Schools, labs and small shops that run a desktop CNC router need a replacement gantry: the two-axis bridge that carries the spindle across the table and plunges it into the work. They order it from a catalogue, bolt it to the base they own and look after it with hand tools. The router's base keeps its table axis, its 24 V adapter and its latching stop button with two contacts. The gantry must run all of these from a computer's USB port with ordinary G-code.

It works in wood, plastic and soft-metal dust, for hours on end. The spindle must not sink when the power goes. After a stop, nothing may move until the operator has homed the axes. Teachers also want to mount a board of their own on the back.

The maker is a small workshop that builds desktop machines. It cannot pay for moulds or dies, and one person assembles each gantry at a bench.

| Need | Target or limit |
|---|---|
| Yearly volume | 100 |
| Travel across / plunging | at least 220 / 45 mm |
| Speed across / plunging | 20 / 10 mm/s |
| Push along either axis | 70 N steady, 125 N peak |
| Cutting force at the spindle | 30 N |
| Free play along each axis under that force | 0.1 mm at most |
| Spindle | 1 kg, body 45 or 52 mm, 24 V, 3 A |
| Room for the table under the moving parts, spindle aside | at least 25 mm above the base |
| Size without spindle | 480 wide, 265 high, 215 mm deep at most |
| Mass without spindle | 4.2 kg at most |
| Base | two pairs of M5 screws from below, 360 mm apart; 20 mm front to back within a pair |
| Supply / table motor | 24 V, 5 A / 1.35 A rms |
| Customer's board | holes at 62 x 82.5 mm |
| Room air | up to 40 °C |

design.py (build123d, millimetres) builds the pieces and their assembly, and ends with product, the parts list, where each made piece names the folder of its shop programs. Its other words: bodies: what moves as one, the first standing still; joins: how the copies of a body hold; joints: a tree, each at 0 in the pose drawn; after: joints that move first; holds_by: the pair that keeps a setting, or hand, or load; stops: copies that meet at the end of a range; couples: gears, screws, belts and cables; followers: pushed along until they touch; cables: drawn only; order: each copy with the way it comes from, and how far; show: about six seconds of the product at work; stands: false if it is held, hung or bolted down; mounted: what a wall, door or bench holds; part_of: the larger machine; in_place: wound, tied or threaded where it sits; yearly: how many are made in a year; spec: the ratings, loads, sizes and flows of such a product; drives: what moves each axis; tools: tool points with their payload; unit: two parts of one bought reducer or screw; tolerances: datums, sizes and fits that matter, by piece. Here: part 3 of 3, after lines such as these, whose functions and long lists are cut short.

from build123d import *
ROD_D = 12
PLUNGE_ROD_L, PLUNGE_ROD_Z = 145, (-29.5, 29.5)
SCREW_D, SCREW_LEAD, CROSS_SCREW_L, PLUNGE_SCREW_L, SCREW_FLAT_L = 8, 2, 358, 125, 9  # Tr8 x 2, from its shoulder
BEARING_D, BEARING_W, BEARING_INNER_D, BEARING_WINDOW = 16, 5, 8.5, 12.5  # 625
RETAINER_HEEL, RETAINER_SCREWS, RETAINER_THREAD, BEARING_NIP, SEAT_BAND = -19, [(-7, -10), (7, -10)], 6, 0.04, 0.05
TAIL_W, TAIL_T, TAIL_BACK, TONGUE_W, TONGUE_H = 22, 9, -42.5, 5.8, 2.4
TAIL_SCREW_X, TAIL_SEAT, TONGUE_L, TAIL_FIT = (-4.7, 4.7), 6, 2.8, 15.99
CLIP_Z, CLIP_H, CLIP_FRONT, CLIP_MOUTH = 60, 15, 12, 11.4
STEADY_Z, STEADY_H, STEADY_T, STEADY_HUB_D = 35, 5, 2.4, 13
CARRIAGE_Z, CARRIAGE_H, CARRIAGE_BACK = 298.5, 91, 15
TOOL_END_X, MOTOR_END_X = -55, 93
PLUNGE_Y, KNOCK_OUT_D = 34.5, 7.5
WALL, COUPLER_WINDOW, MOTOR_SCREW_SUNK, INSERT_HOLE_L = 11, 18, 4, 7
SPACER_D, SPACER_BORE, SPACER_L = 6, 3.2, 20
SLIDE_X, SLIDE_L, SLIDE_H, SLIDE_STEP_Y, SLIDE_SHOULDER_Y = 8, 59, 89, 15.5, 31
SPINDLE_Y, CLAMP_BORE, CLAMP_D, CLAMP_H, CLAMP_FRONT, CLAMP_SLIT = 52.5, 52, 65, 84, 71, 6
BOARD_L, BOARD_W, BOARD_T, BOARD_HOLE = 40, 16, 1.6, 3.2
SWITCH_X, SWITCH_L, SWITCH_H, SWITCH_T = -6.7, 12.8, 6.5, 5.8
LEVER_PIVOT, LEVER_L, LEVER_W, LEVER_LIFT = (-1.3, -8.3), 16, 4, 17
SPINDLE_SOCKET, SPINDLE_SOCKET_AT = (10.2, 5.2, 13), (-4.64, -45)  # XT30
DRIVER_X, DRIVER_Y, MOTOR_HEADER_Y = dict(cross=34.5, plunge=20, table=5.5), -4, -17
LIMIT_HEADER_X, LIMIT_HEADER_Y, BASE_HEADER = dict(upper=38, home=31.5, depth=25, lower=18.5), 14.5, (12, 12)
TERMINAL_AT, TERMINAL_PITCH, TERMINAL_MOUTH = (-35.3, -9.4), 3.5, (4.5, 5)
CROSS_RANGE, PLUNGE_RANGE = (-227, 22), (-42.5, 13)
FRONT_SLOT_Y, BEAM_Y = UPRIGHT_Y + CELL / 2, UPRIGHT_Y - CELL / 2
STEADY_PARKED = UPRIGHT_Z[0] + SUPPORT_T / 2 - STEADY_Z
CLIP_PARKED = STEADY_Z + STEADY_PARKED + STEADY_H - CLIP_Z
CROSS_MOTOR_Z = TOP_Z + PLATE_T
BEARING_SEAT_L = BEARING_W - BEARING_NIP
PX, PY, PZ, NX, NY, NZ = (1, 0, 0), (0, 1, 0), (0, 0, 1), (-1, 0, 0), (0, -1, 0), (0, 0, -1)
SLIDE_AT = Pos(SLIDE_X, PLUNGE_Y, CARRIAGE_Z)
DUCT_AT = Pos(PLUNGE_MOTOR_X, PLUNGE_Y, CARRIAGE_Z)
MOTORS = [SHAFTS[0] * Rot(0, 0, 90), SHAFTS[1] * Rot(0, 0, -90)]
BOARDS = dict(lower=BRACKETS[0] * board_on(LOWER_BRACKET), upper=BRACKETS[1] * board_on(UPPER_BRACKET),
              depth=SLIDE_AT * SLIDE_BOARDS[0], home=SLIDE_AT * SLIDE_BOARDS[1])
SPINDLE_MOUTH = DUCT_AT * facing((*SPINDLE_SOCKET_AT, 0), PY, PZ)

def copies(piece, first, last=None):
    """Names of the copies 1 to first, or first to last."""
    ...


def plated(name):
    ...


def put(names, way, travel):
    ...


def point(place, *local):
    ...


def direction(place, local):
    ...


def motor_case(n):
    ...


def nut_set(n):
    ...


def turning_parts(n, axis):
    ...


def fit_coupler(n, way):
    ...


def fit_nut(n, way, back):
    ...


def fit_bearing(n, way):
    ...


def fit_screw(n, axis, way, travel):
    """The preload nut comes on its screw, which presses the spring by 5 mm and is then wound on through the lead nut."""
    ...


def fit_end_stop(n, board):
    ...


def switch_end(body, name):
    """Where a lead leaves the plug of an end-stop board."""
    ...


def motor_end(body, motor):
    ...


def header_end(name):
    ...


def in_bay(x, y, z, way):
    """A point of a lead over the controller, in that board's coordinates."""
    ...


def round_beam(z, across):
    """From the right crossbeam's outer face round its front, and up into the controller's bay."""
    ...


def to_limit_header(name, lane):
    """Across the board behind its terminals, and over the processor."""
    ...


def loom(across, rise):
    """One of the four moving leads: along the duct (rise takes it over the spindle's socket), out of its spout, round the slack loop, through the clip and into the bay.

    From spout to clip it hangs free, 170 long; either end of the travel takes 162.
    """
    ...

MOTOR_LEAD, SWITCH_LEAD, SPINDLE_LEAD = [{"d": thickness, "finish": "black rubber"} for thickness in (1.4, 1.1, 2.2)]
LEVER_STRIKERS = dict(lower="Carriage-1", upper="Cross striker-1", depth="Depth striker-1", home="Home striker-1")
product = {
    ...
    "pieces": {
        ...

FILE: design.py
        "Plate screw": plated("ISO7380 M5x8"),
        "Ear screw": plated("ISO7380 M5x10"),
        "Motor screw": plated("ISO7380 M3x6"),
        "Clip screw": plated("ISO7380 M4x8"),
        "Adapter screw": plated("ISO7380 M3x6"),
        "Controller screw": plated("ISO7380 M3x6"),
        "Retainer screw": plated("ISO7380 M3x8"),
        "Slot screw": plated("ISO7380 M3x6"),
        "Bracket screw": plated("ISO10642 M5x12"),
        "Striker screw": plated("ISO10642 M3x8"),
        "Cover screw": plated("ISO10642 M3x16"),
        "Hood screw": {"bought": "ISO10642 M3x25", "finish": "blackened steel"},
        "Board screw": {"bought": "TAPPING 2.9x8"},
        "Keeper screw": {"bought": "TAPPING 2.9x8"},
        "Strap screw": {"bought": "TAPPING 2.9x13"},
        "Shaft set screw": {"bought": "ISO4026 M4x5"},
        "Coupler set screw": {"bought": "ISO4026 M4x5"},
        "Tail nut": {"bought": "ISO4035 M5", "finish": "blackened steel"},
        "Standoff": {"bought": "STANDOFF M3x6"},
        "Clamp nut": {"bought": "ISO10511 M4"},
        "Washer": {"bought": "ISO7089 M4"},
        "Support washer": {"bought": "ISO7089 M5"},
        "Rod ring": {"bought": "DIN6799 9"},
        "Insert": {"bought": "INSERT M3x4"},
    },
    "bodies": {
        "frame": ["Lower upright-1"],
        "carriage": ["Carriage-1", *copies("Cross bushing", 4), *copies("Bushing spacer", 2), *nut_set(1), *copies("Plunge rod", 2), *motor_case(2), "Motor plug-2", *copies("Motor spacer", 4),
                     *copies("Spacer screw", 4), "Tail bearing outer ring-2", "Depth striker-1", "Home striker-1", "Cross striker-1", *copies("Striker screw", 6),
                     *copies("Insert", 6), "Cable duct-1", "Duct strap-1", *copies("Strap screw", 2), *copies("Cable tie", 2),
                     "Motor adapter-1", *copies("Adapter screw", 3), "Bearing retainer-2", *copies("Retainer screw", 3, 4), *copies("Insert", 9, 13), "Spindle socket-1",
                     *copies("Rod ring", 2), *copies("Keeper washer", 2), *copies("Keeper screw", 2)],
        "slide": ["Spindle slide-1", *copies("Plunge bushing", 2), *nut_set(2), "Spindle sleeve-1", *copies("Clamp bolt", 2), *copies("Clamp nut", 2), "Switch cover-1",
                  *copies("Cover screw", 2), *copies("Insert", 7, 8), *copies("Board screw", 5, 8), *copies("Clamp washer", 4),
                  *copies("Keeper washer", 3, 4), *copies("Keeper screw", 3, 4),
                  *[name for piece in ("Switch board", "Limit switch", "Switch socket", "Four way plug") for name in copies(piece, 3, 4)]],
        "cross screw": turning_parts(1, "Cross"),
        "plunge screw": turning_parts(2, "Plunge"),
        "steady": ["Screw steady-1"],
        "rod clip": ["Rod clip-1"],
        **{f"{name} lever": [f"Switch lever-{n}"] for n, name in enumerate(BOARDS, 1)},
    },
    "joins": [
        # Bushings, plunge rods and tail bearings also lie between a shoulder and a keeper, ring or retainer
        *[[name, "Carriage-1", "press"] for name in copies("Cross bushing", 4) + copies("Plunge rod", 2)],
        *[[name, "Spindle slide-1", "press"] for name in copies("Plunge bushing", 2)],
        *[[f"Insert-{n}", "Spindle slide-1" if n in (7, 8) else "Carriage-1", "press"] for n in range(1, 14)],  # knurled and melted in
        ["Tail bearing outer ring-1", "Tail block-1", "press"],
        *[[name, "Controller plate-1", "press"] for name in copies("Standoff", 4)],
        ["Gap pad-1", "Controller plate-1", "glue"],
        *[["Rod clip-1", rod, "snap"] for rod in copies("Cross rod", 2)],
        *[[f"Cross rod-{(n - 1) % 2 + 1}", f"Rod support-{n}", "clamp"] for n in range(1, 5)],
        ["Spindle sleeve-1", "Spindle slide-1", "clamp"],
        *[[half, spacer, "clamp"] for half in ("Cable duct-1", "Duct strap-1") for spacer in copies("Motor spacer", 2)],
        *[[tie, "Cable duct-1", "tie"] for tie in copies("Cable tie", 2)],
        *[[f"{part}-{n}", f"Switch board-{n}", "solder"] for part in ("Limit switch", "Switch socket") for n in range(1, 5)],
        *[[header, "Controller-1", "solder"] for header in copies("Motor header", 3) + copies("Limit header", 4) + ["Base header-1"]],
        # The plugs are keyed, hold by their contacts and a friction ramp, and pull out by hand
        *[[plug, socket, "press"] for plug, socket in zip(copies("Four way plug", 6) + copies("Three way plug", 4) + copies("Motor plug", 2),
                                                          copies("Switch socket", 4) + copies("Motor header", 2) + copies("Limit header", 4) + copies("Motor socket", 2))],
    ],
    "joints": [
        {"name": "cross", "type": "slide", "on": "frame", "moves": "carriage", "at": [0, 0, CARRIAGE_Z], "axis": PZ, "range": CROSS_RANGE,
         "after": {"steady": STEADY_PARKED, "rod clip": CLIP_PARKED}},  # the carriage itself pushes both there, with about 10 N
        {"name": "plunge", "type": "slide", "on": "carriage", "moves": "slide", "at": point(SLIDE_AT, SLIDE_L / 2, 0, 0), "axis": PX, "range": PLUNGE_RANGE},
        {"name": "cross screw", "type": "hinge", "on": "frame", "moves": "cross screw", "at": [0, 0, CROSS_MOTOR_Z], "axis": PZ},
        {"name": "plunge screw", "type": "hinge", "on": "carriage", "moves": "plunge screw", "at": point(DUCT_AT, 0, 0, 0), "axis": PX},
        {"name": "rod clip", "type": "slide", "on": "frame", "moves": "rod clip", "at": [0, 0, CLIP_Z], "axis": PZ,
         "range": [CLIP_PARKED, 0], "after": {"steady": STEADY_PARKED}, "holds_by": ["Rod clip-1", "Cross rod-1"]},
        {"name": "steady", "type": "slide", "on": "frame", "moves": "steady", "at": [0, 0, STEADY_Z], "axis": PZ,
         "range": [STEADY_PARKED, 0], "holds_by": ["Screw steady-1", "Cross rod-1"]},
        *[{"name": f"{name} lever", "type": "hinge", "on": "frame" if name in ("lower", "upper") else "slide", "moves": f"{name} lever",
           "at": point(board, *LEVER_PIVOT, BOARD_T + SWITCH_T / 2), "axis": direction(board, NZ), "range": [0, LEVER_LIFT]} for name, board in BOARDS.items()],
    ],
    "stops": [
        *[{"joint": "cross", "at": end, "between": ["Carriage-1", support]} for end, support in zip(CROSS_RANGE, ("Rod support-2", "Rod support-4"))],
        *[{"joint": "plunge", "at": end, "between": ["Spindle slide-1", "Carriage-1"]} for end in PLUNGE_RANGE],
    ],

    "couples": [
        {"follows": f"{axis} screw", "drive": axis, "ratio": -360 / SCREW_LEAD, "between": [f"{axis.title()} screw-1", f"{nut}-{n}"], "unit": True}
        for n, axis in enumerate(("cross", "plunge"), 1) for nut in ("Lead nut", "Preload nut")
    ],
    "followers": [
        {"joint": f"{name} lever", "between": [f"Switch lever-{n}", LEVER_STRIKERS[name]], "toward": -1} for n, name in enumerate(BOARDS, 1)
    ],
    # A stall gives 360 N, which the tail bearing takes; each coupler is set with its rotor in mid float, so that no thrust reaches the motor.
    # The lead angle of 5.2 degrees locks itself, so there are no brakes.
    "drives": [
        {"joint": "cross", "by": ["Motor stator-1", "Motor rotor-1"], "rated": 70, "peak": 125, "speed": 20, "brake": False},
        {"joint": "plunge", "by": ["Motor stator-2", "Motor rotor-2"], "rated": 70, "peak": 125, "speed": 10, "brake": False},
    ],
    "tools": [{"on": "Spindle sleeve-1", "at": point(SLIDE_AT, SLIDE_L / 2, SPINDLE_Y, 0), "payload_kg": 1}],
    # Supply rails
    #   24 V, 5 A: the router's outside adapter, at terminals J1.1 and J1.2, through the 6.3 A fuse F1; the suppressor D1 shorts the inlet behind it if the poles are swapped.
    #   24 V drive rail, 4.3 A, for all three drivers and the spindle: through J1.3 and J1.4, the first normally closed contact of the stop button on the router's base.
    #   5 V, 0.5 A: regulator U1, for the Arduino Nano A1 (GRBL 1.1 on its usual pins, G-code over USB), the drivers' inputs and the end stops.
    # Stop: the button's second contact, at J9.1 and J9.2, reports the drive rail. Without it Q3 holds A1 in reset, and resistors turn drivers and spindle off.
    # Loads; 8 microsteps make 800 steps a millimetre, 16 kHz at full speed, and the drivers halve their current at rest
    #   cross motor, 1.53 A rms: TMC2226 driver U2 (2 A rms, cooled through the gap pad), header J2, cable 1 (flat, 4 x 0.22 mm2, 1.4 x 5.6)
    #   plunge motor, 1.04 A rms: driver U3, header J3, cable 2 (the same)
    #   upper and lower cross switches, in series: input D9, headers J5 and J8, cables 3 and 4 (flat, 3 x 0.14 mm2, 1.1 x 3.3)
    #   home and depth plunge switches, in series: input D12, headers J6 and J7, cables 5 and 6 (the same)
    #   spindle, 3 A: Q1 on D11, terminals J1.5 and J1.6, cable 7 (flat, 2 x 0.75 mm2, 2.2 x 4.4) to its socket in the duct
    #   the router's table motor, 1.35 A rms: driver U4, header J4; its switches and the probe: inputs D10 and A5, header J9
    # The router's own leads come up the crossbeams' inner slots, and are tied through the board's two holes in front of J1.
    "cables": [
        {**MOTOR_LEAD, "through": [motor_end("frame", MOTORS[0]), ["frame", [0, 30, 422.5], NZ], ["frame", [-11, 30, 390], NZ], ["frame", [-11, 24, 383.5], NY],
                                   ["frame", [-11, -9, 380], [0, -1, -0.2]], ["frame", [-1, -19.5, 375], [1, 0, -0.4]], ["frame", [15, -19.5, 369.5], [1, 0, -0.2]],
                                   ["frame", [34, -30, 367.5], NY], ["frame", [34, -52, 367.5], NY], ["frame", [34, -61.5, 358], NZ],
                                   in_bay(44, MOTOR_HEADER_Y, 14, NX), in_bay(38, MOTOR_HEADER_Y, 14.5, NX), header_end("cross")]},
        {**MOTOR_LEAD, "through": [motor_end("carriage", MOTORS[1]), ["carriage", [142, 4.5, CARRIAGE_Z], NX], ["carriage", [120, 3, CARRIAGE_Z - 1], [-1, -0.2, 0]],
                                   *loom(-1.1, 5.5), in_bay(-25, -11, 16, PX), in_bay(3, -11, 16, PX), in_bay(15.5, -15.5, 16, (1, -0.4, 0)), header_end("plunge")]},
        {**SWITCH_LEAD, "through": [switch_end("frame", "upper"), ["frame", [60.7, 28.6, 380.5], NX], ["frame", [54, 21.8, 380], NY], ["frame", [54, -4, 370.5], NY],
                                    ["frame", [52, -24, 367.8], [-0.3, -1, 0]], ["frame", [38, -37, 365.5], NX], ["frame", [8, -40, 367.8], NX], ["frame", [-4, -52, 367.8], NY],
                                    ["frame", [-4, -61.5, 358], NZ], in_bay(42, LIMIT_HEADER_Y, 14.3, NX), header_end("upper")]},
        {**SWITCH_LEAD, "through": [switch_end("frame", "lower"), ["frame", [66, -43, 20], [-0.1, -1, 0.3]], ["frame", [64.5, BEAM_Y, 31], [-0.4, 0, 1]],
                                    ["frame", [53.5, BEAM_Y, 52], PZ], ["frame", [53.5, BEAM_Y, 186], PZ], ["frame", [59.5, BEAM_Y, 205], PZ],
                                    ["frame", [59.5, -45, 215.5], PY], *round_beam(215.5, -3.6), *to_limit_header("lower", 11)]},
        {**SWITCH_LEAD, "through": [switch_end("slide", "home"), ["slide", [65.5, 68, 350], PX], ["slide", [82, 68, 350], PX],
                                    ["carriage", [122, 64, 331], [1, -0.3, -0.4]], ["carriage", [138, 42, 325], NY], ["carriage", [122, 14, 323.5], [-0.4, -1, 0]], ["carriage", [117, 0, 308], [-0.6, -0.3, -1]],
                                    *loom(2.35, 5.5), *to_limit_header("home", 4)]},
        {**SWITCH_LEAD, "through": [switch_end("slide", "depth"), ["slide", [22.5, 18, 350], PX], ["slide", [29, 24.4, 350], PY], ["slide", [29, 60, 347], PY],
                                    ["slide", [36.5, 67.5, 347], PX], ["slide", [82, 67.5, 347], PX],
                                    ["carriage", [124, 65, 327.5], [1, -0.3, -0.4]], ["carriage", [141, 42, 324], NY], ["carriage", [126, 14, 322.5], [-0.4, -1, 0]], ["carriage", [121, 3, 300], [-0.6, -0.1, -1]],
                                    *loom(-2.35, 5.5), *to_limit_header("depth", 7.5)]},
        {**SPINDLE_LEAD, "through": [["carriage", point(SPINDLE_MOUTH, 0, 0, -SPINDLE_SOCKET[2]), NY], *loom(0.7, 0)[:-1],
                                     in_bay(TERMINAL_AT[0] - TERMINAL_MOUTH[0], TERMINAL_AT[1] - 2 * TERMINAL_PITCH, TERMINAL_MOUTH[1], PX)]},
    ],
    "order": [
        {"put": ["Lower upright-1"]},
        put(copies("Crossbeam", 2), PZ, 30),
        put(copies("Frame screw", 2), NZ, 40),
        put(copies("Ear nut", 4) + copies("Slot nut", 4) + ["Clip nut-1"], PZ, 210),
        put("Upper upright-1", PZ, 30),
        put(copies("Frame screw", 3, 4), PZ, 40),
        put(copies("Hammer nut", 12), PX, 125),
        {"group": "plate", "steps": [{"put": ["Controller plate-1"]}, put(copies("Standoff", 4), PY, 12), put("Gap pad-1", NY, 12)]},
        put("@plate", PY, 30),
        put(copies("Slot screw", 4), PY, 15),
        {"group": "controller", "steps": [{"put": ["Controller-1"]}, put(copies("Motor header", 3) + copies("Limit header", 4) + ["Base header-1"], NY, 12)]},
        put("@controller", NY, 30),
        put(copies("Controller screw", 2), NY, 25),
        {"group": "slide", "steps": [
            {"put": ["Spindle slide-1"]},
            put(copies("Insert", 7, 8), PZ, 15),
            put(copies("Plunge bushing", 2), PX, 70),
            *fit_nut(2, PX, NX),
            put(copies("Keeper washer", 3, 4), PX, 15),
            put(copies("Keeper screw", 3, 4), PX, 15),
            put("Spindle sleeve-1", PX, 70),
            put(copies("Clamp washer", 3, 4), PZ, 25),
            put(copies("Clamp nut", 2), PZ, 25),
            put(copies("Clamp washer", 2), PY, 25),
            put(copies("Clamp bolt", 2), PY, 45),
            *fit_end_stop(3, BOARDS["depth"]),
            *fit_end_stop(4, BOARDS["home"]),
            put("Switch cover-1", PZ, 30),
            put(copies("Cover screw", 2), PZ, 25),
        ]},
        {"group": "plunge motor", "steps": [{"put": motor_case(2) + ["Motor rotor-2"]}, *fit_coupler(2, NX), put(copies("Motor spacer", 4), NX, 20),
                                            put("Motor adapter-1", NX, 30), put(copies("Spacer screw", 4), NX, 40)]},
        {"group": "carriage", "steps": [
            {"put": ["Carriage-1"]},
            put(copies("Insert", 6), PZ, 15),
            put(copies("Insert", 9, 13), PX, 15),
            put(copies("Cross bushing", 2), PZ, 80),
            put(copies("Bushing spacer", 2), PZ, 50),
            put(copies("Cross bushing", 3, 4), PZ, 45),
            put(copies("Keeper washer", 2), PZ, 15),
            put(copies("Keeper screw", 2), PZ, 20),
            *fit_nut(1, PZ, NZ),
            *fit_bearing(2, PX),
            put("@slide", PY, 70),
            put(copies("Plunge rod", 2), PX, 160),
            put(copies("Rod ring", 2), PY, 35),
            *fit_screw(2, "Plunge", PX, 170),
            put("Tail nut-2", NX, 15),
            put("@plunge motor", PX, 50),
            put(copies("Adapter screw", 3), PX, 70),
            put("Coupler set screw-2", PY, 30),
            put("Cable duct-1", NY, 20),
            {"put": ["Duct strap-1"], "path": [[0, SPACER_D / 2, 0], [0, 0, 60]]},
            put(copies("Strap screw", 2), PY, 40),
            put(["Depth striker-1", "Home striker-1", "Cross striker-1"], PZ, 25),
            put(copies("Striker screw", 6), PZ, 25),
            *fit_screw(1, "Cross", PZ, 360),
            put(copies("Cross rod", 2), PZ, 360),
            put("Screw steady-1", NZ, 45),
            put("Rod clip-1", PY, 30),
            put(copies("Rod support", 2), NZ, 25),
            put(copies("Rod support", 3, 4), PZ, 25),
        ]},
        # The bushings and the rod clip space the supports, whose right feet end flush with the uprights; the screw then centres tail block and motor
        put("@carriage", PY, 90),
        put(copies("Support washer", 8), PY, 40),
        put(copies("Support screw", 8), PY, 50),
        put(["Pinch screw-1", "Pinch screw-3"], NX, 25),
        put(["Pinch screw-2", "Pinch screw-4"], PX, 25),
        {"group": "tail", "steps": [{"put": ["Tail block-1"]}, *fit_bearing(1, PZ)]},
        put("@tail", NZ, 20),
        put("Tail nut-1", NZ, 15),
        put(copies("Tail screw", 2), NZ, 25),
        {"group": "cross motor", "steps": [{"put": motor_case(1) + ["Motor rotor-1"]}, put("Motor plate-1", NZ, 35), put(copies("Motor screw", 4), NZ, 20), *fit_coupler(1, NZ)]},
        put("@cross motor", PZ, 50),
        put(copies("Plate screw", 2), PZ, 20),
        put("Coupler set screw-1", PY, 8),
        put(["Lower bracket-1", "Upper bracket-1"], PX, 20),
        put(copies("Bracket screw", 4), PX, 25),
        *fit_end_stop(1, BOARDS["lower"]),
        *fit_end_stop(2, BOARDS["upper"]),
        put(copies("Four way plug", 5, 6) + copies("Three way plug", 4), NY, 15),
        put("Board frame-1", NY, 20),
        put(copies("Ear screw", 4), NY, 25),
        put("Controller hood-1", NY, 25),
        put(copies("Hood screw", 2), NY, 30),
        put("Spindle socket-1", PX, 15),
        put("Motor plug-1", PY, 15),
        put("Motor plug-2", NY, 15),
        {"put": copies("Cable tie", 2), "in_place": "tied"},
        put("Cable clip-1", PX, 20),
        put("Washer-1", PX, 20),
        put("Clip screw-1", PX, 20),
    ],
    "show": [
        {"move": {"plunge": 12, "cross": 21}, "seconds": 0.8},
        {"move": {"cross": -40}, "seconds": 0.9},
        {"move": {"plunge": -36}, "seconds": 1},
        {"move": {"cross": -175}, "seconds": 1.8, "steady": True},
        {"move": {"plunge": 0}, "seconds": 0.7},
        {"move": {"cross": 0}, "seconds": 1.4},
    ],
    # Each tail bearing's seat takes its depth from the face that its retainer lies on; the outer rings are gauged to 4.96 wide or more
    "tolerances": {
        "Tail block": {"datums": [[0, RETAINER_HEEL + 2, TAIL_T], [0, TAIL_FIT / 2, TAIL_T - BEARING_W / 2], [-TAIL_W / 2, TAIL_BACK / 2, TAIL_T / 2]],
                       "features": [{"at": [0, BEARING_D / 2 - 1, TAIL_T - BEARING_SEAT_L], "place": SEAT_BAND}]},
        "Carriage": {"datums": [[TOOL_END_X + WALL, PLUNGE_Y + RETAINER_HEEL + 2, 0], [TOOL_END_X + WALL - BEARING_W / 2, PLUNGE_Y + BEARING_D / 2, 0],
                                [MOTOR_END_X - WALL / 2, PLUNGE_Y + ROD_D / 2, PLUNGE_ROD_Z[1]]],
                     "features": [{"at": [TOOL_END_X + WALL - BEARING_SEAT_L, PLUNGE_Y + BEARING_D / 2 - 1, 0], "place": SEAT_BAND}]},
    },
    "spec": {
        "grams": 3200,
        "size": [239, 187, 432],
        "volts": 24,
        "loads": [{"on": "Spindle slide-1", "newtons": 30, "way": PZ, "at": point(SLIDE_AT, 0, SPINDLE_Y, 0)},  # cutting force
                  {"on": "Spindle slide-1", "newtons": 125, "way": PX, "at": point(SLIDE_AT, 0, SPINDLE_Y, 0)},  # peak thrust, plunging
                  {"on": "Tail block-1", "newtons": 125, "way": NZ, "at": [0, 0, TAIL_T - BEARING_W]}],  # peak thrust of the cross screw
        "mates": [["Motor plate-1", "NEMA 17"], ["Lower upright-1", "M5"], ["Upper upright-1", "M5"]],
    },
}
